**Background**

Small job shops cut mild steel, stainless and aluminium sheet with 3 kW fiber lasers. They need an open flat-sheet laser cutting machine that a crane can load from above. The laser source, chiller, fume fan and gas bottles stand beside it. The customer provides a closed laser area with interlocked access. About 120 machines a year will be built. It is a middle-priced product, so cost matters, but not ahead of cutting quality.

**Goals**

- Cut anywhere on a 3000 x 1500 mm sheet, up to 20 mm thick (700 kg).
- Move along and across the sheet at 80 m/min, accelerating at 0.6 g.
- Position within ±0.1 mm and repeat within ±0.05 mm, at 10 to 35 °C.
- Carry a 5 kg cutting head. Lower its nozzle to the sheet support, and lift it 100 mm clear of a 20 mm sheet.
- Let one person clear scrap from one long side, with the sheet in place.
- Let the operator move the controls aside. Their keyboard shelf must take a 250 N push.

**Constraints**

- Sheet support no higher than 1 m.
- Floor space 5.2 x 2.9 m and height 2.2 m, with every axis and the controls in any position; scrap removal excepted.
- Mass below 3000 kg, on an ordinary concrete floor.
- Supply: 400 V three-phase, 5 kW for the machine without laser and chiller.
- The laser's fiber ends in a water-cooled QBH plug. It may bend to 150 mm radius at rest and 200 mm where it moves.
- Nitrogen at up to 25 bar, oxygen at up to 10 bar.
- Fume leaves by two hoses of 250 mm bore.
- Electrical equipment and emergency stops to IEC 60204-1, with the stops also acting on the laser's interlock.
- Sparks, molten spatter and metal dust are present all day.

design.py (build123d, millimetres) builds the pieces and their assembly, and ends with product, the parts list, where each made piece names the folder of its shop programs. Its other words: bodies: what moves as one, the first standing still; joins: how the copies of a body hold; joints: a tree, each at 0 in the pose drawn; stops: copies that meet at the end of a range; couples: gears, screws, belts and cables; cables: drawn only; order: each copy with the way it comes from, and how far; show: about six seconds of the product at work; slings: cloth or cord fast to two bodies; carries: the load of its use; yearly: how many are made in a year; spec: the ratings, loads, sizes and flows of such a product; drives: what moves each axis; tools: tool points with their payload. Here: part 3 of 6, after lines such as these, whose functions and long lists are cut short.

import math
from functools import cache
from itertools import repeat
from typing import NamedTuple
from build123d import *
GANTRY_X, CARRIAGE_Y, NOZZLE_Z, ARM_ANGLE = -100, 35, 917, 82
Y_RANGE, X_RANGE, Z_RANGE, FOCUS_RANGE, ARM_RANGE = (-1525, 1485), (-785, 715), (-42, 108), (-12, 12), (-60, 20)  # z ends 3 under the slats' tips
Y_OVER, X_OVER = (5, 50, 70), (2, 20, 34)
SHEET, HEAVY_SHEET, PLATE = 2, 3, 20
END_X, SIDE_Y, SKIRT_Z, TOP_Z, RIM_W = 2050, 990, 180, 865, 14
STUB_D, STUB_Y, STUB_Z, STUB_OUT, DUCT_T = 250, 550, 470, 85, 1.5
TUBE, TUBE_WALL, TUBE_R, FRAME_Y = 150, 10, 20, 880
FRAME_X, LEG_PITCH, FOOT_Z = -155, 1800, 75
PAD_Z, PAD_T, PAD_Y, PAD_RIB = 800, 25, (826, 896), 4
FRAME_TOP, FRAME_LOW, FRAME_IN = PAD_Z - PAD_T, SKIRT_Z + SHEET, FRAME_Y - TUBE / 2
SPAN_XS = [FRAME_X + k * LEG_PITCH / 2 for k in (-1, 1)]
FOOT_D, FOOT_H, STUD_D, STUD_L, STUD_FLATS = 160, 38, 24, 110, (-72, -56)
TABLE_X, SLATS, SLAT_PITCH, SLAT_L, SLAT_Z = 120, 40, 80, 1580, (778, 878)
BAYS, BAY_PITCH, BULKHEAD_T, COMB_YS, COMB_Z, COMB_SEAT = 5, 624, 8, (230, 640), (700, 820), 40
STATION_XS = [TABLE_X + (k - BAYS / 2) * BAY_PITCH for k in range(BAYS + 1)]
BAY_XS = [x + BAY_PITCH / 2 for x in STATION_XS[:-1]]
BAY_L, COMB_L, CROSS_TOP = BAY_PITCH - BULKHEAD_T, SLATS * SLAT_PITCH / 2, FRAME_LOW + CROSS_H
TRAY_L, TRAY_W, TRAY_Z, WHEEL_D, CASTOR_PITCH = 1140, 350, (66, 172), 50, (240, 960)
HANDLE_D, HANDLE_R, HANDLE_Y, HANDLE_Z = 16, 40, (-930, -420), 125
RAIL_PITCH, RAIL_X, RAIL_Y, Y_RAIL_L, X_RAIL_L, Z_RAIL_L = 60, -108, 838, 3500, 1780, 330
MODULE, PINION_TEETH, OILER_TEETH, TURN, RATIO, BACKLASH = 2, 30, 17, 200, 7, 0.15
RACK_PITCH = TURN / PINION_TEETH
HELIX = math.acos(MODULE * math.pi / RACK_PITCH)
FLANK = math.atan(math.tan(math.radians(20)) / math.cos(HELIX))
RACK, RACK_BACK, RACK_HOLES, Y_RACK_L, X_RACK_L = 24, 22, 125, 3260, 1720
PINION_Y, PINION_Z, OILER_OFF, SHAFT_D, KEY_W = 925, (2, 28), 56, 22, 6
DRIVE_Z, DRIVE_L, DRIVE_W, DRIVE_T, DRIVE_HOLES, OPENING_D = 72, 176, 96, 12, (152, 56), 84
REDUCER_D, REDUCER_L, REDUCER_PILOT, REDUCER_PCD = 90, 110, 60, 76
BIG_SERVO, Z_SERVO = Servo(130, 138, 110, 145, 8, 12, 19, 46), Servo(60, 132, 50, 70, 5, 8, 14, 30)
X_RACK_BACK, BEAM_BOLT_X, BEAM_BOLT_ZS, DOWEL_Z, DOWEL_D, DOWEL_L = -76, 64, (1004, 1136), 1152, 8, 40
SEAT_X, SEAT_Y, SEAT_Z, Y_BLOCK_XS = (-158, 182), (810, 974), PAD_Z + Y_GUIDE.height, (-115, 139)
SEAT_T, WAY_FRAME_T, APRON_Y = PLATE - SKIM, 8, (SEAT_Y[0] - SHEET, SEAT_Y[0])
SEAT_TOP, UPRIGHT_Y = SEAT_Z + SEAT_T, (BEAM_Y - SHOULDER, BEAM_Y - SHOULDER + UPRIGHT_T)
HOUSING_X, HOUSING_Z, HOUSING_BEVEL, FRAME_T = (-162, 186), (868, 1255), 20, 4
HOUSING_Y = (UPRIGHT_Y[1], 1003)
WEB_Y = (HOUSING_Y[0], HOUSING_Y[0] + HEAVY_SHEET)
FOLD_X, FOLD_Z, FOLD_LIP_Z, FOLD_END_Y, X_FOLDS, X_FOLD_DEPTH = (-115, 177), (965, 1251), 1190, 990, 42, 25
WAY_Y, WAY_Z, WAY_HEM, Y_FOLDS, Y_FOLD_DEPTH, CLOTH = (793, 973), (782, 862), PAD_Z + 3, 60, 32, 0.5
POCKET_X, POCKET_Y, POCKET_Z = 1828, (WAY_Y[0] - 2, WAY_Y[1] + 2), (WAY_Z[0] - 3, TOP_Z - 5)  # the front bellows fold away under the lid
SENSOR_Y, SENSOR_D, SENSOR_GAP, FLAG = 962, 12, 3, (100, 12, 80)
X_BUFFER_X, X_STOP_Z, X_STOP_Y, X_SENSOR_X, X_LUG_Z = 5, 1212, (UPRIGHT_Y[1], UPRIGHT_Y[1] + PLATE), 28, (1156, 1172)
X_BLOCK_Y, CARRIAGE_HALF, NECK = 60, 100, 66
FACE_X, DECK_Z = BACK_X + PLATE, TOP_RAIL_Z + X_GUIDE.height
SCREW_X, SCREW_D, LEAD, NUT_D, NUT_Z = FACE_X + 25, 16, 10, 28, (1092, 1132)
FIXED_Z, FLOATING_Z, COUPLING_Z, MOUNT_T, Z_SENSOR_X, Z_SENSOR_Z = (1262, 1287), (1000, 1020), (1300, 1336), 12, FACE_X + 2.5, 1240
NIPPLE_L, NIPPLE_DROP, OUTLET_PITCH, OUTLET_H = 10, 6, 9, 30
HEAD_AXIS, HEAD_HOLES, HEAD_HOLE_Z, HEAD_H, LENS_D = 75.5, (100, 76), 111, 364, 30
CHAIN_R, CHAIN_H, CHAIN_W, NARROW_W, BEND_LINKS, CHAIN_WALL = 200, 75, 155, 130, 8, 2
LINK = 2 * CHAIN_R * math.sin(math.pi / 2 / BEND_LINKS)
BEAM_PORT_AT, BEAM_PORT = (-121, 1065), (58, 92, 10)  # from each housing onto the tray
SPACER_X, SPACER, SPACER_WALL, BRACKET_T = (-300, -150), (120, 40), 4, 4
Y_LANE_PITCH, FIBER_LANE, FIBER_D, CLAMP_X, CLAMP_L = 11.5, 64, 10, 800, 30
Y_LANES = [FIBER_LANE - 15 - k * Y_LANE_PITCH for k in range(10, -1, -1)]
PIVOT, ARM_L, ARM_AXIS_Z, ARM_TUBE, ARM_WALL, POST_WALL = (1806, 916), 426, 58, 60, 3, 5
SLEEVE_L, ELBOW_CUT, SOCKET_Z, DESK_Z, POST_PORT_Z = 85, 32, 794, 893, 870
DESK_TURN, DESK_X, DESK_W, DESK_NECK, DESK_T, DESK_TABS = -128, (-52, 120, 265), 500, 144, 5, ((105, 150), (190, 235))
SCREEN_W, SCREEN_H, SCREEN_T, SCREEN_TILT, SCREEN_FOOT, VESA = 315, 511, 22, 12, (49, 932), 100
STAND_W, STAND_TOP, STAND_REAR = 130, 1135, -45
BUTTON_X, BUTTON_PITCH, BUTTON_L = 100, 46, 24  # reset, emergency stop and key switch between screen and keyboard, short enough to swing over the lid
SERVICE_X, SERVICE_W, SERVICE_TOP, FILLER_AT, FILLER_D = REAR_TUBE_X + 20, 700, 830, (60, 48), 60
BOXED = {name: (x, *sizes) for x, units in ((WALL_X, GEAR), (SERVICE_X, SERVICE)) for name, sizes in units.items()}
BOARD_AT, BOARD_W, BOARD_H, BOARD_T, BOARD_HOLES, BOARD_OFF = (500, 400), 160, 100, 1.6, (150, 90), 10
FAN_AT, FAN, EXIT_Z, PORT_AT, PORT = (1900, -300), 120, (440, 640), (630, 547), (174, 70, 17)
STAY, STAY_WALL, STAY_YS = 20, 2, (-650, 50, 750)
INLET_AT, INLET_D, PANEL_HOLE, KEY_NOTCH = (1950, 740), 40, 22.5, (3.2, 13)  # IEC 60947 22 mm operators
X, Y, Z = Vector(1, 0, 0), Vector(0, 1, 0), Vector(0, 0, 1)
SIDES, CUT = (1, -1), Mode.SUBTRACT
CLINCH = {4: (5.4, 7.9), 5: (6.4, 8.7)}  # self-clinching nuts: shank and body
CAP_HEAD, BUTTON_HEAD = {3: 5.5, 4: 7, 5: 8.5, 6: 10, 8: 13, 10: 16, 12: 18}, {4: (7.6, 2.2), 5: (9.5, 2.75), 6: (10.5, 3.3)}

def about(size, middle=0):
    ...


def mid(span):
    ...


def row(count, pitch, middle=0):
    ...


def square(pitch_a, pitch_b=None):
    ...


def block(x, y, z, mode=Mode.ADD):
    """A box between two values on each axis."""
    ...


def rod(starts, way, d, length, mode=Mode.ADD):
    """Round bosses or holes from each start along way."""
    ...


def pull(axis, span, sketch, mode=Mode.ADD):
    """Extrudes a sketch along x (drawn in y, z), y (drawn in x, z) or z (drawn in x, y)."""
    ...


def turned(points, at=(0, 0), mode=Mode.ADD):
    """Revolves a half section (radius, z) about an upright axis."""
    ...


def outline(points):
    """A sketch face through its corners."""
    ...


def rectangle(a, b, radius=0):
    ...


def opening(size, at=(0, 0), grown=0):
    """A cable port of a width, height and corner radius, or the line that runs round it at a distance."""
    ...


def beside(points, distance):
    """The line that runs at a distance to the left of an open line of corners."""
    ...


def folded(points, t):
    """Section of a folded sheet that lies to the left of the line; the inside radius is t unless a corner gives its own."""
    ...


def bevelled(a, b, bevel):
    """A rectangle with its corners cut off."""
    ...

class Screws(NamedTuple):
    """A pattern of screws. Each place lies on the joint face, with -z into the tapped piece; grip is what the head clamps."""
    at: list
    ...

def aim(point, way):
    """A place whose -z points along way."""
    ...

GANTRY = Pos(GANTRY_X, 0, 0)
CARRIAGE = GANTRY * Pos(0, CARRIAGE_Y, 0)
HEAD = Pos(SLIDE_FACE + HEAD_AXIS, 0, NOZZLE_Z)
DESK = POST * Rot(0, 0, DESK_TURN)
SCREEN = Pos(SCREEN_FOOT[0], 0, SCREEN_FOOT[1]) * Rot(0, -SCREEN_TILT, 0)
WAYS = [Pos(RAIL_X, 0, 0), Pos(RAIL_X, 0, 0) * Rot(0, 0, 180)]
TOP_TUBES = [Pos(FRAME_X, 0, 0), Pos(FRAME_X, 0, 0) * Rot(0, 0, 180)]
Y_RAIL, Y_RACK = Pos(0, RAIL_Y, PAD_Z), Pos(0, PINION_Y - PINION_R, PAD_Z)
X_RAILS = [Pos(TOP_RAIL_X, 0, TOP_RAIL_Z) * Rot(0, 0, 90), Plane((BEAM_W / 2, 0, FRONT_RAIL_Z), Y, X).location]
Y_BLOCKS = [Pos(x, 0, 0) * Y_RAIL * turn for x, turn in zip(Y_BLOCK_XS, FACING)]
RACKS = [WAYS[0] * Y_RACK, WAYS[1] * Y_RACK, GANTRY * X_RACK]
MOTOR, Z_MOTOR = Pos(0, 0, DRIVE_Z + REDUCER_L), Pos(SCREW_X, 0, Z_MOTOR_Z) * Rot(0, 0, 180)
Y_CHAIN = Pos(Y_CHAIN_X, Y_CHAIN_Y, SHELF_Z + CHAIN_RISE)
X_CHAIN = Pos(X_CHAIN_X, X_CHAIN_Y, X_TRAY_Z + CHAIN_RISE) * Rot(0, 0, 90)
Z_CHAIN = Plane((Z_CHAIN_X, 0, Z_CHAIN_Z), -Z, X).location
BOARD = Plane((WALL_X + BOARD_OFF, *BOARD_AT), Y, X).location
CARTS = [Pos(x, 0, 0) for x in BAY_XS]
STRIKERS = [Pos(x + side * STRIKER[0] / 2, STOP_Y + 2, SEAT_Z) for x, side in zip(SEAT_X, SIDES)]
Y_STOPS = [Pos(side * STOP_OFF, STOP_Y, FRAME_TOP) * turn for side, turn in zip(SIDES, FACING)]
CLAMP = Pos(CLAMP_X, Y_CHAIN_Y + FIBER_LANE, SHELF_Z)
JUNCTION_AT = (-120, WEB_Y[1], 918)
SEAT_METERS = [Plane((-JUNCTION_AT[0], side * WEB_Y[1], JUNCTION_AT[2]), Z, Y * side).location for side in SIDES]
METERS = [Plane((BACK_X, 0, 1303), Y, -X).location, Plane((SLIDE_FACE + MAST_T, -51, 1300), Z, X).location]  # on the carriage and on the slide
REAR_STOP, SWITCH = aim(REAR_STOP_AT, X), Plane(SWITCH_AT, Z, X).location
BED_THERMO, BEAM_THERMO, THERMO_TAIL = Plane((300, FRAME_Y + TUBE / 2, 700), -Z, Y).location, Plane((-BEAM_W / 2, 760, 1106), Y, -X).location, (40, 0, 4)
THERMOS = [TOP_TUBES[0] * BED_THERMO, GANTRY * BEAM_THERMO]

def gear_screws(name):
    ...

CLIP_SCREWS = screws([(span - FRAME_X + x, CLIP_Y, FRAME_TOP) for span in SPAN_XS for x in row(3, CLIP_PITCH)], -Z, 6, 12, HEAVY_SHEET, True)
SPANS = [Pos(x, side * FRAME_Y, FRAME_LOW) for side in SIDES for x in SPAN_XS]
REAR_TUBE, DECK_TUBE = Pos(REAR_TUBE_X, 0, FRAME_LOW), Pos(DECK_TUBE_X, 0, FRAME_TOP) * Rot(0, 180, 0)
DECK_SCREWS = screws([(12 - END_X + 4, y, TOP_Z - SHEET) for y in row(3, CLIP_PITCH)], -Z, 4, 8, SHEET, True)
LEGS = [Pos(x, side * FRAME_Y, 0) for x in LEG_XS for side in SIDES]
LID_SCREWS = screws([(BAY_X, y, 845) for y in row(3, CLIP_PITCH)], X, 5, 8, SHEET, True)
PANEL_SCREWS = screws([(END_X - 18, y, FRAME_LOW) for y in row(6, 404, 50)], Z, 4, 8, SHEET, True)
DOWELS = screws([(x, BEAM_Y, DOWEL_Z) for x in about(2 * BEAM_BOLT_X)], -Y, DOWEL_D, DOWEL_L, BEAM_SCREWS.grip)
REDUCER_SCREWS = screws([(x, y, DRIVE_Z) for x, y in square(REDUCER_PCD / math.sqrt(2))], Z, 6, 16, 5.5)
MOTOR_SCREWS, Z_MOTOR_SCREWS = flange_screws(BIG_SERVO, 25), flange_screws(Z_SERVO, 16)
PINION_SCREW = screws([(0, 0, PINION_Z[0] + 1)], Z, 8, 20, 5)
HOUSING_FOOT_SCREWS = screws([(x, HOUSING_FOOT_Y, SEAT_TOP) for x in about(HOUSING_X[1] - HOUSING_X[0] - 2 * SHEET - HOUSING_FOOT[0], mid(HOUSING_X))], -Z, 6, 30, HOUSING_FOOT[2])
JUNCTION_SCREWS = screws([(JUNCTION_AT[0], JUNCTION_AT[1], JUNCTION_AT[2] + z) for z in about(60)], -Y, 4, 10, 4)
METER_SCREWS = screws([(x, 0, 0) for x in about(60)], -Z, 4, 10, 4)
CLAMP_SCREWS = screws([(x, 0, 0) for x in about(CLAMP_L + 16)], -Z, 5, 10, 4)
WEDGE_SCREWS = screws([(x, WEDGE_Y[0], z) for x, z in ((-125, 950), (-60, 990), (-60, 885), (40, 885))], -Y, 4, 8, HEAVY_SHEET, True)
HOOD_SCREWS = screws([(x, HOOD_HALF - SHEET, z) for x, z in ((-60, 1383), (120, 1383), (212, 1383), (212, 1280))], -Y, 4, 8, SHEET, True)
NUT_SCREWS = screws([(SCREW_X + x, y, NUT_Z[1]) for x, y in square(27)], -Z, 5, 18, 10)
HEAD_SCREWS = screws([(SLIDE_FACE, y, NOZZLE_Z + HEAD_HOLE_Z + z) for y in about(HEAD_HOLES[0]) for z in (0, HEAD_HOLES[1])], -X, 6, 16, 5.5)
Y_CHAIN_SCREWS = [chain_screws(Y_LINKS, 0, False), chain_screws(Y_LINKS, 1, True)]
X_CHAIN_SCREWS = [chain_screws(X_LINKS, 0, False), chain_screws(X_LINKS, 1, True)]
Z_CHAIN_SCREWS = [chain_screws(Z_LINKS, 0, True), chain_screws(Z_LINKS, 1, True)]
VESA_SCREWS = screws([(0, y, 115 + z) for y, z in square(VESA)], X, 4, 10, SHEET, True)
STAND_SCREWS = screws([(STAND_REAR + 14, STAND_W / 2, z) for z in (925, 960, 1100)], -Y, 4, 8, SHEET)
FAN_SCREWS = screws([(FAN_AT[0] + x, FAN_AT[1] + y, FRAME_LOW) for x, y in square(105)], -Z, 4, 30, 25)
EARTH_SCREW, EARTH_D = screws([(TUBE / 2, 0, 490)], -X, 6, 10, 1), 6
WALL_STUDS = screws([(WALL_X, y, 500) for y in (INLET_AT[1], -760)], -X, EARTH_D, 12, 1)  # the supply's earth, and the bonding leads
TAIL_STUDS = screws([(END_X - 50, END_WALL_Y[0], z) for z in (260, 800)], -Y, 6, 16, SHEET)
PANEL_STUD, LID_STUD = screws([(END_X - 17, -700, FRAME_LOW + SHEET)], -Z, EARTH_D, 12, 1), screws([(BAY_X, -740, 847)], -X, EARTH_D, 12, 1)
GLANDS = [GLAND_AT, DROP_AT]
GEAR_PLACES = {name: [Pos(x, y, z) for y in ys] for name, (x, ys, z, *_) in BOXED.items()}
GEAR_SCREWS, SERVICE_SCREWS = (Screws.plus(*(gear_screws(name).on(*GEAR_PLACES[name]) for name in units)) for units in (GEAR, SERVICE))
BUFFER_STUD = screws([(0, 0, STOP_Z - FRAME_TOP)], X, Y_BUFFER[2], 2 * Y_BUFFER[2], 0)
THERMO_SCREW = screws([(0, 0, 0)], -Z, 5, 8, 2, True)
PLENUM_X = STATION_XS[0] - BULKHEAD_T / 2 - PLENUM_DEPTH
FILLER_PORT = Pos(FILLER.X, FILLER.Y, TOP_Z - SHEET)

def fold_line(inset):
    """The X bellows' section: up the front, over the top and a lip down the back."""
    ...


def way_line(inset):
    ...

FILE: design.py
def make_keyboard_shelf():
    """A tray with a front lip and four rear tabs, on a neck that carries the buttons and the screen's stand."""
    rear, shoulder, front = DESK_X
    half = [(front + 1, DESK_W / 2), (shoulder, DESK_W / 2, 12), (shoulder, DESK_NECK / 2, 25), (rear, DESK_NECK / 2, 4)]
    with BuildPart() as shelf:
        pull("y", about(DESK_W), folded([(rear, DESK_Z), (front, DESK_Z), (front, DESK_Z + 20)], DESK_T))
        pull("z", (DESK_Z - 1, DESK_Z + 25), outline(half + [(x, -y, *r) for x, y, *r in half[::-1]]), Mode.INTERSECT)
        for side in SIDES:
            for tab in DESK_TABS:
                pull("y", [side * y for y in tab], folded([(shoulder - 3 * DESK_T, DESK_Z + 20), (shoulder - 3 * DESK_T, DESK_Z), (shoulder, DESK_Z)], DESK_T))
        rod([(0, 0, DESK_Z)], Z, 40, DESK_T, CUT)
        rod([(BUTTON_X, y, DESK_Z) for y in row(3, BUTTON_PITCH)], Z, PANEL_HOLE, DESK_T, CUT)
    return shelf.part


def make_screen_stand():
    half = STAND_W / 2
    with BuildPart() as stand:
        extrude(SCREEN * Pos(0, 0, -33.5) * folded([(-110, -half), (0, -half), (0, half), (-110, half)], SHEET), 238.5, dir=SCREEN.z_axis.direction)
        block((-200, STAND_REAR), about(STAND_W), (0, STAND_TOP), CUT)
        block((-200, 200), about(STAND_W), (0, DESK_Z + DESK_T), CUT)
        rod([(SCREEN * Pos(0, 0, 25)).position], -SCREEN.x_axis.direction, 30, SHEET, CUT)  # cable hole
        VESA_SCREWS.on(SCREEN).clear()
        STAND_SCREWS.both().seat(SHEET)
    return stand.part


def make_stand_cover():
    half, back, top, relief = STAND_W / 2 + SHEET, STAND_REAR - 2 * SHEET, STAND_TOP + SHEET, 2 * SHEET + 1
    with BuildPart() as cover:
        pull("z", (DESK_Z + DESK_T + 1, top - relief), folded([(back + 30, half), (back, half), (back, -half), (back + 30, -half)], SHEET))
        pull("y", about(2 * (half - relief)), folded([(back + 38, top), (back, top), (back, DESK_Z + DESK_T + 1)], SHEET))
        STAND_SCREWS.both().clear()
    return cover.part


# ---------------------------------------------------------------- bought parts

@cache
def screw(d, length, button):
    head, height = BUTTON_HEAD[d] if button else (CAP_HEAD[d], d)
    crown = [(head / 2, 0.15 * height), (0.42 * head, 0.6 * height), (0.22 * head, height)] if button else [(head / 2, 0.9 * height), (0.45 * head, height)]
    with BuildPart() as part:
        turned([(0, -length), (0.4 * d, -length), (d / 2, 0.1 * d - length), (d / 2, 0), (head / 2, 0), *crown, (0, height)])
        with BuildSketch(Plane.XY.offset(height)):
            RegularPolygon((0.3 if button else 0.4) * d, 6, major_radius=False)
        extrude(amount=-0.55 * height, mode=CUT)
    return part.part


def ring(bore, outside, z):
    with BuildPart() as part:
        rod([(0, 0, z[0])], Z, outside, z[1] - z[0])
        if bore:
            rod([(0, 0, z[0])], Z, bore, z[1] - z[0], CUT)
    return part.part


def revolved(points):
    with BuildPart() as part:
        turned(points)
    return part.part


def hexagon(flats, z, mode=Mode.ADD):
    pull("z", z, outline([(flats / math.sqrt(3) * math.cos(k * math.tau / 6), flats / math.sqrt(3) * math.sin(k * math.tau / 6)) for k in range(6)]), mode)


def nut(d, flats, z):
    with BuildPart() as part:
        hexagon(flats, z)
        rod([(0, 0, z[0])], Z, d, z[1] - z[0], CUT)
    return part.part


def rail_section(guide, play=0):
    w, h = guide.rail_w / 2 + play, guide.rail_h
    half = [(w, 0), (w, 0.25 * h), (w - 0.12 * h, 0.37 * h), (w - 0.12 * h, 0.6 * h - play), (w, 0.72 * h - play), (w, 0.92 * h + play), (w - 0.08 * h, h + play)]
    return outline(half + [(-y, z) for y, z in half[::-1]])


def make_rail(guide, length, pattern):
    with BuildPart() as rail:
        pull("x", about(length), rail_section(guide))
        Screws([Pos(p.position.X, 0, 0) for p in pattern.at], guide.screw, 0, guide.seat).clear(guide.rail_h)
    return rail.part


def make_guide_block(guide, pattern):
    with BuildPart() as slider:
        block(about(0.7 * guide.block_l), about(guide.block_w), (guide.gap, guide.height))
        block(about(guide.block_l), about(guide.block_w - 1), (guide.gap, guide.height - 1))  # end caps and wipers
        rod([(guide.block_l / 2, 0, guide.height - NIPPLE_DROP)], X, 8, NIPPLE_L)  # banjo for the oil line
        pull("x", about(guide.block_l), rail_section(guide, 0.04), CUT)
        pattern.tap(guide.tapped)
    return slider.part


def make_rack(length, pattern):
    """Pitch line on y = 0, teeth toward +y, a gap centred on the origin."""
    tip, root = (RACK_PITCH / 4 - BACKLASH / 2 + math.tan(FLANK) * h for h in (-MODULE, 1.25 * MODULE))
    count, lean = math.ceil(length / 2 / RACK_PITCH) + 3, Vector(math.tan(HELIX), 0, 1)
    teeth = [((k + 0.5) * RACK_PITCH + x, y) for k in range(-count, count) for x, y in ((-root, -1.25 * MODULE), (-tip, MODULE), (tip, MODULE), (root, -1.25 * MODULE))]
    with BuildPart() as rack:
        extrude(outline([(teeth[-1][0], -RACK_BACK), (teeth[0][0], -RACK_BACK), *teeth]), RACK * lean.length, dir=lean.normalized())
        block(about(length), (-RACK_BACK - 1, RACK), (-1, RACK + 1), Mode.INTERSECT)
        pattern.clear(RACK)
    return rack.part


def helical_wheel(teeth, z):
    """Involute teeth, one of them pointing to -y at z = 0."""
    pitch_r = teeth * RACK_PITCH / math.tau
    base_r, twist = pitch_r * math.cos(FLANK), math.degrees(math.tan(HELIX) / pitch_r)
    involute = lambda r: math.tan(a := math.acos(min(base_r / r, 1))) - a
    half = lambda r: (RACK_PITCH / 4 - BACKLASH / 2) / pitch_r + involute(pitch_r) - involute(r)
    radii = (pitch_r - 1.25 * MODULE, pitch_r - 0.1 * MODULE, pitch_r + MODULE)
    edges, spot = [], lambda k, r, sign: Vector(r, 0).rotate(Axis.Z, math.degrees(k * math.tau / teeth + sign * half(r)) - 90 + twist * z[0]) + Z * z[0]
    for k in range(teeth):
        edges += [Edge.make_three_point_arc(*(spot(k, r, -1) for r in radii)), Edge.make_line(spot(k, radii[2], -1), spot(k, radii[2], 1)),
                  Edge.make_three_point_arc(*(spot(k, r, 1) for r in radii[::-1])), Edge.make_line(spot(k, radii[0], 1), spot(k + 1, radii[0], -1))]
    return Solid.extrude_linear_with_rotation(Face(Wire(edges)), (0, 0, z[0]), Z * (z[1] - z[0]), twist * (z[1] - z[0]))


KEY_X, KEY_Z = (SHAFT_D / 2 - 3.5, SHAFT_D / 2 + 2.5), (PINION_Z[0] + 4, PINION_Z[1] - 2)  # DIN 6885, 6 x 6 x 20
SET_SCREW_Z, SHAFT_FLAT = DRIVE_Z + 88, 1


def make_pinion():
    with BuildPart() as pinion:
        add(helical_wheel(PINION_TEETH, PINION_Z))
        rod([(0, 0, 0)], Z, SHAFT_D + 0.02, 30, CUT)
        block((0, KEY_X[1] + 0.3), about(KEY_W), (0, 30), CUT)
    return pinion.part


def make_key():
    with BuildPart() as key:
        block(KEY_X, about(KEY_W), KEY_Z)
    return key.part


def make_felt_wheel():
    with BuildPart() as wheel:
        add(helical_wheel(OILER_TEETH, (3.5, 23.5)))
        rod([(0, 0, 0)], Z, 10.1, 30, CUT)
    return wheel.part


def make_felt_axle():
    top = DRIVE_Z - DRIVE_T - PLATE
    with BuildPart() as axle:
        turned([(0, 1), (8, 1), (8, 3.4), (5, 3.4), (5, 23.6), (7, 23.6), (7, top), (4, top), (4, top + 12), (0, top + 12)])
        hexagon(14, (27, top))
    return axle.part


def make_reducer_case():
    z, top = DRIVE_Z, DRIVE_Z + REDUCER_L
    with BuildPart() as case:
        turned([(0, z - 10), (REDUCER_PILOT / 2 - 0.52, z - 10), (REDUCER_PILOT / 2 - 0.02, z - 9.5), (REDUCER_PILOT / 2 - 0.02, z), (REDUCER_D / 2, z), (REDUCER_D / 2, top), (0, top)])
        pull("z", (top - 35, top), outline(bevelled(about(BIG_SERVO.flange), about(BIG_SERVO.flange), 8)))
        turned([(0, z - 10), (15.05, z - 10), (15.05, z + 28), (35, z + 28), (35, z + 56), (21.5, z + 56), (21.5, top - 7), (BIG_SERVO.pilot / 2, top - 7), (BIG_SERVO.pilot / 2, top), (0, top)], mode=CUT)
        rod([(0, 0, SET_SCREW_Z)], -X, 10, BIG_SERVO.flange, CUT)
        for pattern in (REDUCER_SCREWS, MOTOR_SCREWS.on(MOTOR)):
            pattern.tap(pattern.depth())
    return case.part


def make_reducer_output():
    low = PINION_Z[0] + 1
    with BuildPart() as shaft:
        turned([(0, low), (SHAFT_D / 2 - 0.5, low), (SHAFT_D / 2, low + 0.5), (SHAFT_D / 2, PINION_Z[1]), (15, PINION_Z[1]), (15, DRIVE_Z + 28.1), (34, DRIVE_Z + 28.1), (34, DRIVE_Z + 48), (0, DRIVE_Z + 48)])
        block(KEY_X, about(KEY_W), KEY_Z, CUT)
        PINION_SCREW.tap(PINION_SCREW.depth())
    return shaft.part


def make_reducer_input():
    top, floor = DRIVE_Z + REDUCER_L - 8, DRIVE_Z + REDUCER_L - BIG_SERVO.shaft_l - 1
    with BuildPart() as hub:
        turned([(0, DRIVE_Z + 48.5), (6, DRIVE_Z + 48.5), (6, DRIVE_Z + 57), (21.4, DRIVE_Z + 57), (21.4, top), (BIG_SERVO.shaft_d / 2 + 0.01, top), (BIG_SERVO.shaft_d / 2 + 0.01, floor), (0, floor)])
        rod([(0, 0, SET_SCREW_Z)], -X, 6, 25, CUT)
    return hub.part


def plug_spots(servo):
    """Power and encoder plugs: where they stand out of the case, and their size."""
    return [(Vector(servo.flange / 2, 0, share * servo.length), servo.flange * size + 6) for share, size in ((0.42, 0.17), (0.8, 0.1))]


def make_servo_case(servo, pattern):
    flange, cap, notch = about(servo.flange), 0.72 * servo.length, servo.flange - (servo.pcd - CAP_HEAD[servo.screw] - 3) / math.sqrt(2)
    with BuildPart() as case:
        pull("z", (0, servo.lug), outline(bevelled(flange, flange, servo.flange / 16)))
        pull("z", (0, cap), outline(bevelled(flange, flange, notch)))
        pull("z", (cap, servo.length), outline(bevelled(about(servo.flange - 4), about(servo.flange - 4), notch)))  # encoder cap
        rod([(0, 0, 0)], -Z, servo.pilot - 0.03, servo.lug / 2)
        for spot, size in plug_spots(servo):
            rod([spot - X * 3], X, size, size + 12)
        rod([(0, 0, -servo.lug)], Z, servo.shaft_d + 0.1, cap + servo.lug, CUT)
        rod([(0, 0, servo.lug + 4)], Z, servo.flange * 0.5 + 1, cap - servo.lug - 14, CUT)
        pattern.clear()
    return case.part


def make_servo_rotor(servo):
    cap = 0.72 * servo.length
    with BuildPart() as rotor:
        rod([(0, 0, -servo.shaft_l)], Z, servo.shaft_d, servo.shaft_l + cap - 1)
        rod([(0, 0, servo.lug + 4.1)], Z, servo.flange * 0.5, cap - servo.lug - 14.2)
        block((-servo.shaft_d, SHAFT_FLAT - servo.shaft_d / 2), about(servo.shaft_d), (-servo.shaft_l, -servo.lug), CUT)
    return rotor.part


JOURNAL_D, STUB_END_D, COUPLING_D = 12, 10, 34
FIXED_OD, FLOATING_OD, BEARING_W, CAP_D = 28, 26, 8, 30  # bearings 7001 and 6000
FIXED_SEAT, FLOATING_SEAT = FIXED_Z[0] + 4, FLOATING_Z[1] - 6
LOCK_Z, CLIP_Z, CLIP_D = FIXED_SEAT + 2 * BEARING_W, (FLOATING_SEAT - BEARING_W - 1.1, FLOATING_SEAT - BEARING_W), 9.6  # DIN 471
COUPLING_SETS = [(COUPLING_Z[0] + 8, STUB_END_D), (COUPLING_Z[1] - 8, Z_SERVO.shaft_d)]


def make_ball_screw():
    low, neck, end, tight = CLIP_Z[0] - 2, LOCK_Z + 12, COUPLING_Z[0] + 16, (STUB_END_D + 0.01) / 2
    with BuildPart() as spindle:
        turned([(0, low), (STUB_END_D / 2 - 0.5, low), (tight, low + 0.5), (tight, CLIP_Z[0]), (CLIP_D / 2, CLIP_Z[0]), (CLIP_D / 2, CLIP_Z[1]), (tight, CLIP_Z[1]),
                (tight, FLOATING_SEAT), (SCREW_D / 2 - 1.5, FLOATING_SEAT), (SCREW_D / 2, FLOATING_SEAT + 2),
                (SCREW_D / 2, FIXED_SEAT), (JOURNAL_D / 2, FIXED_SEAT), (JOURNAL_D / 2, neck), (STUB_END_D / 2, neck + 1), (STUB_END_D / 2, end), (0, end)])
        block((STUB_END_D / 2 - SHAFT_FLAT, STUB_END_D), about(STUB_END_D), (COUPLING_Z[0], end), CUT)
    return spindle.part


NUT_ENDS = (NUT_Z[1] - 47, NUT_Z[1] + 10)


def make_ball_nut():
    (low, high), top = NUT_ENDS, NUT_Z[1]
    with BuildPart() as ball_nut:
        turned([(SCREW_D / 2 + 0.05, low), (NUT_D / 2 - 0.02, low), (NUT_D / 2 - 0.02, top), (24, top), (24, high), (SCREW_D / 2 + 0.05, high)])
        block(about(40), about(60), NUT_ENDS, Mode.INTERSECT)
        rod([(0, -23, mid((top, high)))], -Y, 7, 7)  # banjo for the oil line
        NUT_SCREWS.on(Pos(-SCREW_X, 0, 0)).clear()
    return ball_nut.part


def make_screw_support(span, bores, pattern):
    """A bearing housing; bores are diameters with the heights between which they lie."""
    with BuildPart() as support:
        block((FACE_X, FACE_X + 32), about(60), span)
        block((FACE_X, FACE_X + 43), about(34), span)
        for d, low, high in ((22, *span), *bores):
            rod([(SCREW_X, 0, low)], Z, d, high - low, CUT)
        pattern.clear(43)
    return support.part


def make_bearing_ring(bore, outside, outer):
    """One ring of a ball bearing; the balls go with the inner one."""
    pitch_r, depth = (bore + outside) / 4, (outside - bore) / 2
    with BuildPart() as race:
        add(ring(*((outside - 0.6 * depth, outside) if outer else (bore, bore + 0.6 * depth)), (0, BEARING_W)))
        with Locations((0, 0, BEARING_W / 2)):
            if outer:
                Torus(pitch_r, 0.3 * depth + 0.02, mode=CUT)
            else:
                with PolarLocations(pitch_r, 8):
                    Sphere(0.3 * depth)
    return race.part


def make_circlip():
    with BuildPart() as clip:
        add(ring(CLIP_D, 13.6, (CLIP_Z[1] - 1, CLIP_Z[1])))
        block((0, CLIP_D), about(1.5), CLIP_Z, CUT)
    return clip.part


def make_lock_nut():
    with BuildPart() as lock:
        rod([(0, 0, LOCK_Z)], Z, SCREW_D, 6)
        hexagon(19, (LOCK_Z + 6, LOCK_Z + 11))
        rod([(0, 0, LOCK_Z)], Z, JOURNAL_D, 11, CUT)
    return lock.part


def make_coupling():
    with BuildPart() as coupling:
        rod([(0, 0, COUPLING_Z[0])], Z, COUPLING_D, COUPLING_Z[1] - COUPLING_Z[0])
        for (z, d), end, way in zip(COUPLING_SETS, COUPLING_Z, (Z, -Z)):
            rod([(0, 0, end)], way, d + 0.02, 17, CUT)
            rod([(0, 0, z)], X, 5, COUPLING_D, CUT)
        turned([(COUPLING_D / 2 - 2, mid(COUPLING_Z) - 2), (COUPLING_D, mid(COUPLING_Z) - 2), (COUPLING_D, mid(COUPLING_Z) + 2), (COUPLING_D / 2 - 2, mid(COUPLING_Z) + 2)], mode=CUT)
    return coupling.part


def make_set_screw(d, length):
    with BuildPart() as grub:
        turned([(0, -length), (0.33 * d, -length), (d / 2, 0.17 * d - length), (d / 2, 0), (0, 0)])
        hexagon(d / 2, (-d / 2, 0), CUT)
    return grub.part


def make_buffer(d, length, stud):
    return revolved([(0, -2 * stud), (stud / 2, -2 * stud), (stud / 2, 0), (d / 2, 0), (d / 2, 0.8 * length), (0.4 * d, length), (0, length)])


def make_castor_fork():
    """A fixed castor's fork, from the floor up; the wheel turns about x."""
    axle, top = WHEEL_D / 2, TRAY_Z[0]
    with BuildPart() as fork:
        block(about(28), about(60), (top - 2.5, top))
        for side in SIDES:
            pull("x", (side * 11.5, side * 14), outline([(-30, top), (-9, axle - 9, 6), (9, axle - 9, 6), (30, top)]))
        rod([(-17, 0, axle)], X, 8, 34)
    return fork.part


def make_castor_wheel():
    with BuildPart() as wheel:
        rod([(-9, 0, WHEEL_D / 2)], X, WHEEL_D, 18)
        rod([(-11.3, 0, WHEEL_D / 2)], X, 18, 22.6)
        rod([(-12, 0, WHEEL_D / 2)], X, 8.1, 24, CUT)
    return wheel.part


def make_oil_distributor(outlets):
    """On its face z = 0; the feed enters the end toward +x."""
    with BuildPart() as meter:
        block(about(74), about(20), (0, 4))
        block(about(46), about(20), (0, 22))
        rod([(x, 0, 22) for x in row(outlets, OUTLET_PITCH)], Z, 7, OUTLET_H - 22)
        METER_SCREWS.clear()
    return meter.part


def make_line_clamp():
    """Grips the fiber and the two water hoses where they come onto the shelf; its two halves are one solid"""
    hoses, z = Y_LANES[-1] - FIBER_LANE, CHAIN_H / 2
    with BuildPart() as clamp:
        block(about(CLAMP_L + 30), about(20), (0, 4))
        pull("x", about(CLAMP_L), rectangle((hoses - 10, 12), (0, z + 18), 3))
        rod([(-CLAMP_L, 0, z)], X, FIBER_D, 2 * CLAMP_L, CUT)
        rod([(-CLAMP_L, hoses, z + out) for out in about(12)], X, WATER_HOSE, 2 * CLAMP_L, CUT)
        CLAMP_SCREWS.clear()
    return clamp.part


SENSOR_L = 60


def make_sensor():
    return revolved([(0, 0), (SENSOR_D / 2 - 1, 0), (SENSOR_D / 2, 1), (SENSOR_D / 2, SENSOR_L - 8), (4, SENSOR_L), (0, SENSOR_L)])


def make_temperature_sensor():
    """On its face z = 0; the lead leaves toward +x."""
    with BuildPart() as sensor:
        block((-6, THERMO_TAIL[0]), about(12), (0, 2))
        block((8, THERMO_TAIL[0]), about(12), (0, 10))
        THERMO_SCREW.clear()
    return sensor.part


def make_junction_box():
    x, y, z = JUNCTION_AT
    with BuildPart() as box:
        block(about(36, x), (y, y + 4), about(74, z))
        block(about(36, x), (y, y + 22), about(46, z))
        JUNCTION_SCREWS.clear()
    return box.part


def bellows(line, depth, length, folds, plane):
    """Pleated cloth along the plane's normal, from a valley to a valley; the stiffeners on which each fold rides are left out"""
    sections = [outline(line(inset) + line(inset + CLOTH)[::-1]).outer_wire() for inset in (depth, 0)]
    return Solid.make_loft([plane.offset(length * k / 2 / folds) * sections[k % 2] for k in range(2 * folds + 1)], ruled=True)


def make_way_bellows(span):
    with BuildPart() as cloth:
        add(bellows(way_line, Y_FOLD_DEPTH, span[1] - span[0], Y_FOLDS, Plane.YZ.offset(span[0])))
    return cloth.part


def make_beam_bellows(span):
    with BuildPart() as cloth:
        add(bellows(fold_line, X_FOLD_DEPTH, span[1] - span[0], X_FOLDS, Plane.XZ.offset(-span[1])))
    return cloth.part


def make_cable_carrier(links, width, patterns, open_sides):
    """Closed links round a half circle at the origin; the fixed run lies below and the moving run above, both toward +x.
    The hinged links are one solid, without their dividers and the combs that grip the leads at each end"""
    bend = [(-CHAIN_R * math.sin(k * math.pi / BEND_LINKS), -CHAIN_R * math.cos(k * math.pi / BEND_LINKS)) for k in range(BEND_LINKS + 1)]
    pivots = [(k * LINK, -CHAIN_R) for k in range(links[0], 0, -1)] + bend + [(k * LINK, CHAIN_R) for k in range(1, links[1] + 1)]
    cheek, half, last = width / 2 - 1.5, CHAIN_H / 2, len(pivots) - 2
    covers = []
    for k, (a, b) in enumerate(zip(pivots, pivots[1:])):
        frame = Plane(((a[0] + b[0]) / 2, 0, (a[1] + b[1]) / 2), (b[0] - a[0], 0, b[1] - a[1]), (a[1] - b[1], 0, b[0] - a[0]))
        for side, length in ((1, LINK - 5), (-1, LINK - 17)):
            if (k, side) not in ((0, open_sides[0]), (last, open_sides[1])):
                covers.append(Solid.make_box(length, 2 * cheek, CHAIN_WALL, Plane(frame.from_local_coords((-length / 2, -cheek, side * (half - CHAIN_WALL / 2) - CHAIN_WALL / 2)), frame.x_dir, frame.z_dir)))
    with BuildPart() as carrier:
        for side in SIDES:
            pull("y", (side * cheek, side * (cheek - CHAIN_WALL)), outline(beside(pivots, half) + beside(pivots, -half)[::-1]))
        add(covers)
        for side in SIDES:
            rod([(x, side * cheek, z) for x, z in pivots[1:-1]], Y * side, 30, 1.5)  # pivot caps
        for pattern in patterns:
            pattern.clear()
    return carrier.part


CELL_Z, FOCUS_X, FOCUS_MOTOR_Z, DRAWER_Z, PASSAGE_D = (146, 174), -55, (215, 255), (76, 98), 4
PLUG_D, PLUG_Z, PLUG_TOP, PLUG_PORTS, ELBOW_REACH = 32, (HEAD_H - 40, HEAD_H + 100), HEAD_H + 120, (420, 390), 15  # QBH: water in above, out below
HEAD_COVER_Z, LAMP_Z = (106, 190), 146
LENS_SEATS = {"Collimating lens": (212, 220), "Upper window": (244, 248)}
WATER_HOSE, GAS_HOSE = 6, 8
WATER_SPOTS, GAS_SPOT, CONTROL_SPOT, PROBE_SPOT = [(-16, 260), (16, 260), (0, 200), (0, 135)], (0, 64), (-47, 48, 312), (0, -46, 72)


def make_head_body():
    """From the nozzle's tip up, with the mounting face behind."""
    with BuildPart() as body:
        pull("z", (46, 275), outline(bevelled(about(70), about(68), 10)))
        pull("z", (100, 323), outline(bevelled((-HEAD_AXIS, -34), about(76), 3)))
        rod([(0, 0, 275)], Z, 44, 62)
        for z in (0, HEAD_HOLES[1]):
            pull("x", (-HEAD_AXIS, 12 - HEAD_AXIS), rectangle(about(120), about(18, HEAD_HOLE_Z + z), 8))
        pull("x", (35, 36), rectangle(about(48), HEAD_COVER_Z, 3))  # the focus cell's cover and its screws
        rod([(36, y, mid(HEAD_COVER_Z) + z) for y, z in square(38, 72)], X, 4.5, 1)
        block(about(24, CONTROL_SPOT[0]), (38, 58), (272, 302))
        rod([(*CONTROL_SPOT[:2], 302)], Z, 16, 10)
        block(about(20), (-54, -34), (54, 66))
        rod([(*PROBE_SPOT[:2], 66)], Z, 6, 6)
        rod([(0, 0, 46)], Z, 27, HEAD_H, CUT)
        rod([(0, 0, CELL_Z[0] - 14)], Z, 44, 56, CUT)
        block((-69, -38), about(68), (120, 318), CUT)  # motor and driver room
        block((-40, 0), about(12), (CELL_Z[0] - 14, CELL_Z[1] + 14), CUT)
        block((-22, 36), about(48), DRAWER_Z, CUT)
        for low, high in LENS_SEATS.values():
            rod([(0, 0, low)], Z, LENS_D, high - low, CUT)
        rod([(x, 34, z) for x, z in WATER_SPOTS], -Y, PASSAGE_D, 8, CUT)
        for (x0, z0), (x1, z1) in (WATER_SPOTS[:2], WATER_SPOTS[2:]):
            rod([(x0, 28, z0)], Vector(x1 - x0, 0, z1 - z0), PASSAGE_D + 1, math.hypot(x1 - x0, z1 - z0), CUT)  # cooling jackets
        rod([(GAS_SPOT[0], 34, GAS_SPOT[1])], -Y, PASSAGE_D, 34, CUT)
        HEAD_SCREWS.on(HEAD.inverse()).clear(12)
    return body.part


def make_focus_lamp():
    with BuildPart() as lamp:
        pull("x", (36, 37), rectangle(about(9), about(22, LAMP_Z), 4))
    return lamp.part


def make_fiber_plug():
    """The water runs through a jacket from one port to the other."""
    (nose, top), r = PLUG_Z, PLUG_D / 2
    with BuildPart() as plug:
        turned([(0, nose), (9.5, nose), (10, nose + 0.5), (10, HEAD_H), (r, HEAD_H), (r, top - 6), (7, top), (6, PLUG_TOP), (0, PLUG_TOP)])
        block(about(12), (0, r), (PLUG_PORTS[1] - 8, PLUG_PORTS[0] + 8))
        rod([(0, r, z) for z in PLUG_PORTS], -Y, PASSAGE_D, 8, CUT)
        rod([(0, r - 7, PLUG_PORTS[1] - 3)], Z, PASSAGE_D + 1, PLUG_PORTS[0] - PLUG_PORTS[1] + 6, CUT)
    return plug.part


def make_window_drawer():
    with BuildPart() as drawer:
        block((-22, 35), about(48), DRAWER_Z)
        block((35, 39), about(66), DRAWER_Z)
        rod([(39, y, mid(DRAWER_Z)) for y in about(48)], X, 13, 6)
        rod([(0, 0, DRAWER_Z[0])], Z, 27, 30, CUT)
        rod([(0, 0, mid(DRAWER_Z))], Z, LENS_D, 5, CUT)
    return drawer.part


def make_lens_cell():
    with BuildPart() as cell:
        rod([(0, 0, CELL_Z[0])], Z, 43.9, CELL_Z[1] - CELL_Z[0])
        block((FOCUS_X - 6, 0), about(11.8), about(14, mid(CELL_Z)))
        rod([(FOCUS_X, 0, mid(CELL_Z))], Z, 5, 115)
        rod([(0, 0, CELL_Z[0])], Z, 27, 40, CUT)
        rod([(0, 0, mid(CELL_Z) - 4)], Z, LENS_D, 8, CUT)
    return cell.part


def make_focus_motor():
    with BuildPart() as motor:
        pull("z", FOCUS_MOTOR_Z, outline(bevelled(about(28, FOCUS_X), about(28), 3)))
        rod([(FOCUS_X, 0, FOCUS_MOTOR_Z[0])], Z, 5.1, 40, CUT)
    return motor.part


def make_lock_ring():
    with BuildPart() as collar:
        turned([(13, 17), (20, 17), (21, 18), (21, 28), (13, 28)])
        with PolarLocations(22.5, 12):
            Cylinder(3, 60, mode=CUT)
    return collar.part


def make_elbow_fitting(hose):
    with BuildPart() as fitting:
        rod([(0, 0, 0)], Y, 11, 20)
        rod([(0, ELBOW_REACH, -6.5)], Z, 13, 32)
        rod([(0, ELBOW_REACH, 10)], Z, hose, 16, CUT)
        rod([(0, ELBOW_REACH, -3)], Z, PASSAGE_D + 1, 13, CUT)
        rod([(0, 0, 0)], Y, PASSAGE_D, ELBOW_REACH, CUT)
    return fitting.part


def make_screen():
    with BuildPart() as screen:
        pull("x", (0, SCREEN_T), rectangle(about(SCREEN_W), (0, SCREEN_H), 10))
        pull("x", (SCREEN_T - 1, SCREEN_T), rectangle(about(268), about(476, SCREEN_H / 2)), CUT)
        VESA_SCREWS.tap(VESA_SCREWS.depth())
    return screen.part


def panel_operator(*head):
    """A 22 mm operator on the panel's face z = 0, with sealed contacts and a keyed socket in its short body."""
    turned([(0, -BUTTON_L), (10, -BUTTON_L), (11, 1 - BUTTON_L), (11, 0), (15, 0), *head])


def make_stop_button():
    with BuildPart() as button:
        panel_operator((15, 10), (9, 10), (9, 16), (18, 16), (18, 23), (12, 27), (0, 28))
    return button.part


def make_reset_button():
    with BuildPart() as button:
        panel_operator((15, 9), (11, 9), (11, 7), (0, 7))
    return button.part


def make_key_switch():
    with BuildPart() as switch:
        panel_operator((15, 9), (0, 9))
        pull("x", about(2), outline([(-4, 9), (4, 9), (10, 18, 3), (10, 30, 5), (-10, 30, 5), (-10, 18, 3)]))
    return switch.part

def make_switchgear(name):
    """A boxed unit on two mounting ears, with terminal steps above and below and grooves in its flanks."""
    *_, width, height, depth = BOXED[name]
    with BuildPart() as unit:
        block((0, 4), about(min(width, 30)), about(height + 28))
        block((0, 0.7 * depth), about(width), about(height))
        block((0, depth), about(width), about(0.7 * height))
        if width > 35:
            with Locations([(0.35 * depth, side * width / 2, z) for side in SIDES for z in row(6, height / 8)]):
                Box(0.5 * depth, 4, 4, mode=CUT)
        gear_screws(name).clear()
    return unit.part


def make_oil_pump():
    top = BOXED["Oil pump"][4] / 2
    with BuildPart() as pump:
        add(make_switchgear("Oil pump"))
        turned([(0, top), (15, top), (15, top + 22), (20, top + 22), (20, top + 40), (0, top + 40)], at=FILLER_AT)  # filler neck and cap
    return pump.part


def make_fan():
    with BuildPart() as fan:
        pull("z", (0, 25), rectangle(about(FAN), about(FAN), 6))
        rod([(0, 0, 0)], Z, FAN - 6, 25, CUT)
        rod([(0, 0, 2)], Z, 44, 23)
        for angle in (0, 60, 120):
            with Locations(Pos(0, 0, 22) * Rot(0, 0, angle)):
                Box(FAN - 3, 6, 3)
        FAN_SCREWS.on(Pos(-FAN_AT[0], -FAN_AT[1], -FRAME_LOW)).clear()
    return fan.part


def make_gland(d, bore):
    r = d / 2
    with BuildPart() as gland:
        turned([(0, 10), (r, 10), (r, 0), (r + 1.5, 0), (r + 1.5, -22), (r - 2.5, -28), (0, -28)])
        hexagon(d + 5, (-6, 0))
        rod([(0, 0, -28)], Z, bore, 40, CUT)
    return gland.part


def make_mains_inlet():
    with BuildPart() as inlet:
        turned([(0, 30), (INLET_D / 2, 30), (INLET_D / 2, 0), (27, 0), (27, -6), (22, -6), (22, -32), (19, -32), (19, -8), (0, -8)])
        with Locations((0, 0, -17)), PolarLocations(11, 5):
            Cylinder(2.5, 20)  # three phases, neutral and earth
    return inlet.part


def make_main_switch():
    with BuildPart() as switch:
        turned([(0, 62), (11, 62), (11, 0), (25, 0), (25, -8), (0, -8)])
        pull("z", (-26, -8), rectangle(about(46), about(11), 4))
        block((0, KEY_NOTCH[1] - 0.3), about(KEY_NOTCH[0] - 0.3), (0, SHEET - 0.2))
    return switch.part


def make_grommet(size, t, blind=False):
    """Snaps into a port: a flange on the sheet's face, and a barb behind it."""
    shape = (lambda grown: opening(size, grown=grown)) if len(size) > 1 else lambda grown: Face(Wire.make_circle(size[0] / 2 + grown))
    with BuildPart() as grommet:
        for span, grown in (((0, 2), 3), ((-t, 0), 0), ((-t - 1.5, -t), 0.7)):
            pull("z", span, shape(grown))
        pull("z", (-t - 2, 0 if blind else 2), shape(-2), CUT)
    return grommet.part


def make_clinch_nut(d):
    shank, body = CLINCH[d]
    return revolved([(d / 2, -0.9), (shank / 2, -0.9), (shank / 2, 0), (body / 2, 0), (body / 2, 2), (d / 2, 2)])


def make_lock_nut_m6():
    with BuildPart() as lock:
        hexagon(10, (0, 5.2))
        turned([(0, 5.2), (4.7, 5.2), (4, 7), (0, 7)])
        rod([(0, 0, 0)], Z, EARTH_D, 7, CUT)
    return lock.part


def make_foot_stud():
    with BuildPart() as stud:
        rod([(0, 0, 0)], -Z, STUD_D, STUD_L)
        for side in SIDES:
            block(about(STUD_D), (side * 9.5, side * STUD_D), STUD_FLATS, CUT)
    return stud.part


def make_standoff():
    with BuildPart() as standoff:
        hexagon(5.5, (-BOARD_OFF, 0))
        rod([(0, 0, -BOARD_OFF)], -Z, 3, 5)
        rod([(0, 0, 0)], -Z, 3, 7, CUT)
    return standoff.part


# ---------------------------------------------------------------- where the copies stand

HERE = [Location()]
FRONT_WAY, REAR_WAY = (GANTRY_X + SEAT_X[1] + WAY_FRAME_T, POCKET_X), (SHEET - END_X, GANTRY_X + SEAT_X[0] - WAY_FRAME_T)
RIGHT_FOLD, LEFT_FOLD = (CARRIAGE_Y + NECK + SHEET, FOLD_END_Y), (-FOLD_END_Y, CARRIAGE_Y - NECK - SHEET)
SEATS = [GANTRY, GANTRY * Pos(0, 0, SEAT_Z + SEAT_TOP) * Rot(180, 0, 0)]
AT_HEAD, AT_SCREW = [CARRIAGE * HEAD], [CARRIAGE * Pos(SCREW_X, 0, 0)]
HOPPERS = [Pos(x, 0, 0) * Rot(0, 0, turn) for turn in (0, 180) for x in BAY_XS]
FEET = [leg * Pos(0, 0, FOOT_Z) for leg in LEGS]
FLAG_XS = [GANTRY_X + x + end + math.copysign(Y_OVER[0] + FLAG[0] / 2, end) for x, end in zip(Y_BLOCK_XS, Y_RANGE)]
CASTORS = [cart * Pos(x, y, 0) for cart in CARTS for x, y in square(*CASTOR_PITCH)]
X_SENSORS = [GANTRY * aim((X_SENSOR_X, side * mid(X_STOP_Y), DECK_Z - SENSOR_GAP), Z) for side in SIDES]
STUDDED = [("Bay wall-1", WALL_STUDS, HEAVY_SHEET), ("Front panel-1", PANEL_STUD, SHEET), ("Lid-1", LID_STUD, SHEET)]
EARTH_POINTS = [place for _, pattern, _ in STUDDED for place in pattern.at] + EARTH_SCREW.on(LEGS[5]).at
CLINCHED = [  # a sheet, the screws that go into its nuts, and its thickness
    ("Rear deck-1", DECK_SCREWS, SHEET), ("Front shelf-1", Y_CHAIN_SCREWS[0].on(Y_CHAIN).plus(CLAMP_SCREWS.on(CLAMP)), HEAVY_SHEET), ("Service plate-1", SERVICE_SCREWS, HEAVY_SHEET),
    ("Bay wall-1", LID_SCREWS.plus(GEAR_SCREWS), HEAVY_SHEET), ("Bay floor-1", FAN_SCREWS, SHEET), ("Front panel-1", PANEL_SCREWS, SHEET),
    *((f"Housing web-{k + 1}", JUNCTION_SCREWS.both().part(2 * k, 2 * k + 2).plus(METER_SCREWS.on(SEAT_METERS[k])).on(GANTRY), HEAVY_SHEET) for k in (0, 1)),
    ("Right side plate-1", WEDGE_SCREWS.on(GANTRY), SHEET), ("X chain tray-1", X_CHAIN_SCREWS[0].on(GANTRY * X_CHAIN), HEAVY_SHEET),
    ("Chain ledge-1", X_CHAIN_SCREWS[1].on(GANTRY * X_CHAIN), BRACKET_T), ("Motor box-1", HOOD_SCREWS.both().on(CARRIAGE), SHEET),
    ("Chain anchor-1", Z_CHAIN_SCREWS[0].on(CARRIAGE * Z_CHAIN), BRACKET_T), ("Screen stand-1", STAND_SCREWS.both().on(DESK), SHEET),
]
NUTS = {d: [(sheet, place * Pos(0, 0, -t) * Rot(180, 0, 0)) for sheet, pattern, t in CLINCHED if pattern.d == d for place in pattern.at] for d in CLINCH}


def pair(frame, span):
    """A piece drawn across span on the right side, and its twin on the left."""
    return [frame, frame * Pos(0, -sum(span), 0)]


def turned_pair(frame, span=(0, 0)):
    """A piece drawn along span on the right side, and its twin turned end for end on the left."""
    return [frame, frame * Pos(sum(span), 0, 0) * Rot(0, 0, 180)]


PLACES = {
    "Folding bellows front way": turned_pair(Location(), FRONT_WAY),
    "Folding bellows rear way": turned_pair(Location(), REAR_WAY),
    "Folding bellows right beam": [GANTRY],
    "Folding bellows left beam": [GANTRY],
    "Cable carrier Y": [Y_CHAIN],
    "Cable carrier X": [GANTRY * X_CHAIN],
    "Cable carrier Z": [CARRIAGE * Z_CHAIN],
    "Leg": LEGS,
    "Foot plate": FEET,
    "Lower tube": SPANS,
    "Post": [Pos(x, side * FRAME_Y, 0) for side in SIDES for x in SPAN_XS],
    "Top tube": TOP_TUBES,
    "Cross tube": [*(Pos(x, 0, FRAME_LOW) for x in STATION_XS), REAR_TUBE, DECK_TUBE],
    "Bulkhead": [Pos(x, 0, 0) for x in STATION_XS[:-1]],
    "Front bulkhead": [Pos(STATION_XS[-1], 0, 0)],
    "Fume duct": HOPPERS,
    "Plenum": [Plane((PLENUM_X, side * STUB_Y, STUB_Z), Y * side, X).location for side in SIDES],
    "Exhaust stub": [Plane((-END_X - STUB_OUT, side * STUB_Y, STUB_Z), Z, X).location for side in SIDES],
    "Hopper side": HOPPERS,
    "End chute": HOPPERS,
    "Cart guide": CARTS,
    "Service plate": HERE,
    "Slat carrier": [Pos(x, side * y, 0) * Rot(0, 0, turn) for x, turn in zip(about(COMB_L, TABLE_X), (180, 0)) for side in SIDES for y in COMB_YS],
    "Rail pad": WAYS,
    "Mirrored rail pad": WAYS,
    "Limit flag": [Pos(x, side * (FRAME_Y + (TUBE + FLAG[1]) / 2), PAD_Z) for side in SIDES for x in FLAG_XS],
    "Console bracket": [Pos(*PIVOT)],
    "Swivel spindle": [Pos(*PIVOT)],
    "Foot pad": LEGS,
    "Foot stud": [leg * Pos(0, 0, STUD_L + 4) for leg in LEGS],
    "Foot nut": [foot * Pos(0, 0, -12) for foot in FEET],
    "Scrap tray": [cart * Pos(0, 0, TRAY_Z[0]) for cart in CARTS],
    "Cart handle": [cart * Pos(0, 0, HANDLE_Z) for cart in CARTS],
    "Castor fork": CASTORS,
    "Castor wheel": CASTORS,
    "Slat": [Pos(x, 0, SLAT_Z[0]) for x in row(SLATS, SLAT_PITCH, TABLE_X)],
    "Y rail": [way * Y_RAIL for way in WAYS],
    "Y rack": RACKS[:2],
    "Stop block": [way * stop for way in WAYS for stop in Y_STOPS],
    "Y buffer": [way * stop * BUFFER_STUD.at[0] for way in WAYS for stop in Y_STOPS],
    "Right rear panel": HERE,
    "Right front panel": HERE,
    "Left rear panel": HERE,
    "Left front panel": HERE,
    "Port grommet": [Plane((PORT_AT[0], SIDE_Y, PORT_AT[1]), X, Y).location],
    "Panel clip": [tube * Pos(place.position) for tube in TOP_TUBES for place in CLIP_SCREWS.at],
    "Rear shelf": HERE,
    "Front shelf": HERE,
    "Line clamp": [CLAMP],
    "Rear panel": HERE,
    "Rear deck": HERE,
    "Filler plug": [FILLER_PORT],
    "Bay wall": HERE,
    "Bay floor": HERE,
    "Front panel": HERE,
    "Corner panel": HERE,
    "End wall": HERE,
    "Way pocket": [Pos(0, side * mid(POCKET_Y), POCKET_Z[0] - SHEET) for side in SIDES],
    "Panel stud": [place * Pos(0, 0, -SHEET) for place in TAIL_STUDS.at],
    "Panel nut": TAIL_STUDS.heads(),
    "Bay stay": [Pos(0, y, 0) for y in STAY_YS],
    "Fascia": HERE,
    "Lid": HERE,
    "Lid rim": HERE,
    "Main breaker": GEAR_PLACES["Main breaker"],
    "Line filter": GEAR_PLACES["Line filter"],
    "Contactor": GEAR_PLACES["Contactor"],
    "Servo drive": GEAR_PLACES["Servo drive"],
    "Z servo drive": GEAR_PLACES["Z servo drive"],
    "Power supply": GEAR_PLACES["Power supply"],
    "Safety relay": GEAR_PLACES["Safety relay"],
    "Controller": GEAR_PLACES["Controller"],
    "Gas valve set": GEAR_PLACES["Gas valve set"],
    "Oil pump": GEAR_PLACES["Oil pump"],
    "Terminal board": [BOARD],
    "Temperature sensor": THERMOS,
    "Standoff": [BOARD * Pos(x, y, 0) for x, y in square(*BOARD_HOLES)],
    "Fan": [Pos(*FAN_AT, FRAME_LOW)],
    "Gland": [Pos(*spot, SKIRT_Z) for spot in GLANDS],
    "Gland nut": [Pos(*spot, FRAME_LOW) for spot in GLANDS],
    "Mains inlet": [Pos(*INLET_AT, SKIRT_Z)],
    "Inlet nut": [Pos(*INLET_AT, FRAME_LOW)],
    "Main switch": [SWITCH],
    "Switch nut": [SWITCH * Pos(0, 0, SHEET)],
    "Earth stud": [place * Pos(0, 0, -t) for _, pattern, t in STUDDED for place in pattern.at],
    "Earth lug": EARTH_POINTS,
    "Earth nut": [place * Pos(0, 0, 1) for place in EARTH_POINTS[:-1]],
    "Clinch nut M4": [place for _, place in NUTS[4]],
    "Clinch nut M5": [place for _, place in NUTS[5]],
    "Y block": [GANTRY * Pos(0, y, 0) * slider for slider in Y_BLOCKS for y in (0, -2 * RAIL_Y)],
    "Seat base": SEATS,
    "Seat upright": turned_pair(GANTRY),
    "X stop": pair(GANTRY, X_STOP_Y),
    "Striker": [GANTRY * Pos(x, side * y, z) for side in SIDES for x, y, z in (striker.position for striker in STRIKERS)],
    "Beam dowel": [place * Pos(0, 0, -DOWEL_L) for place in DOWELS.both().on(GANTRY).heads()],
    "Beam": [GANTRY],
    "X rail": [GANTRY * rail for rail in X_RAILS],
    "X rack": RACKS[2:],
    "X buffer": [GANTRY * aim((X_BUFFER_X, side * X_STOP_Y[0], X_STOP_Z), Y * side) for side in SIDES],
    "Y sensor": [GANTRY * Pos(x, side * SENSOR_Y, PAD_Z + SENSOR_GAP) for side in SIDES for x in Y_BLOCK_XS],
    "Y sensor nut": [GANTRY * aim((x, side * SENSOR_Y, SEAT_Z), Z) for side in SIDES for x in Y_BLOCK_XS],
    "X sensor": X_SENSORS,
    "X sensor nut": [sensor * Pos(0, 0, DECK_Z - SENSOR_GAP - X_LUG_Z[0]) for sensor in X_SENSORS],
    "Seat apron": pair(GANTRY, APRON_Y),
    "Way end frame": [place for x in (SEAT_X[1], SEAT_X[0] - WAY_FRAME_T) for place in turned_pair(GANTRY * Pos(x, 0, 0), (0, WAY_FRAME_T))],
    "Beam grommet": [GANTRY * Plane((BEAM_PORT_AT[0], side * WEB_Y[1], BEAM_PORT_AT[1]), X, Y * side).location for side in SIDES],
    "End housing": pair(GANTRY, HOUSING_Y),
    "Housing frame": pair(GANTRY, (HOUSING_Y[1] - FRAME_T, HOUSING_Y[1])),
    "Housing web": pair(GANTRY, WEB_Y),
    "Housing end frame": pair(GANTRY, (FOLD_END_Y, FOLD_END_Y + SHEET)),
    "Housing foot": [GANTRY * Pos(place.position) for place in HOUSING_FOOT_SCREWS.both().at],
    "Junction box": turned_pair(GANTRY, [JUNCTION_AT[0]] * 2),
    "Seat distributor": [GANTRY * meter for meter in SEAT_METERS],
    "Head distributor": [CARRIAGE * meter for meter in METERS],
    "Right side plate": [GANTRY],
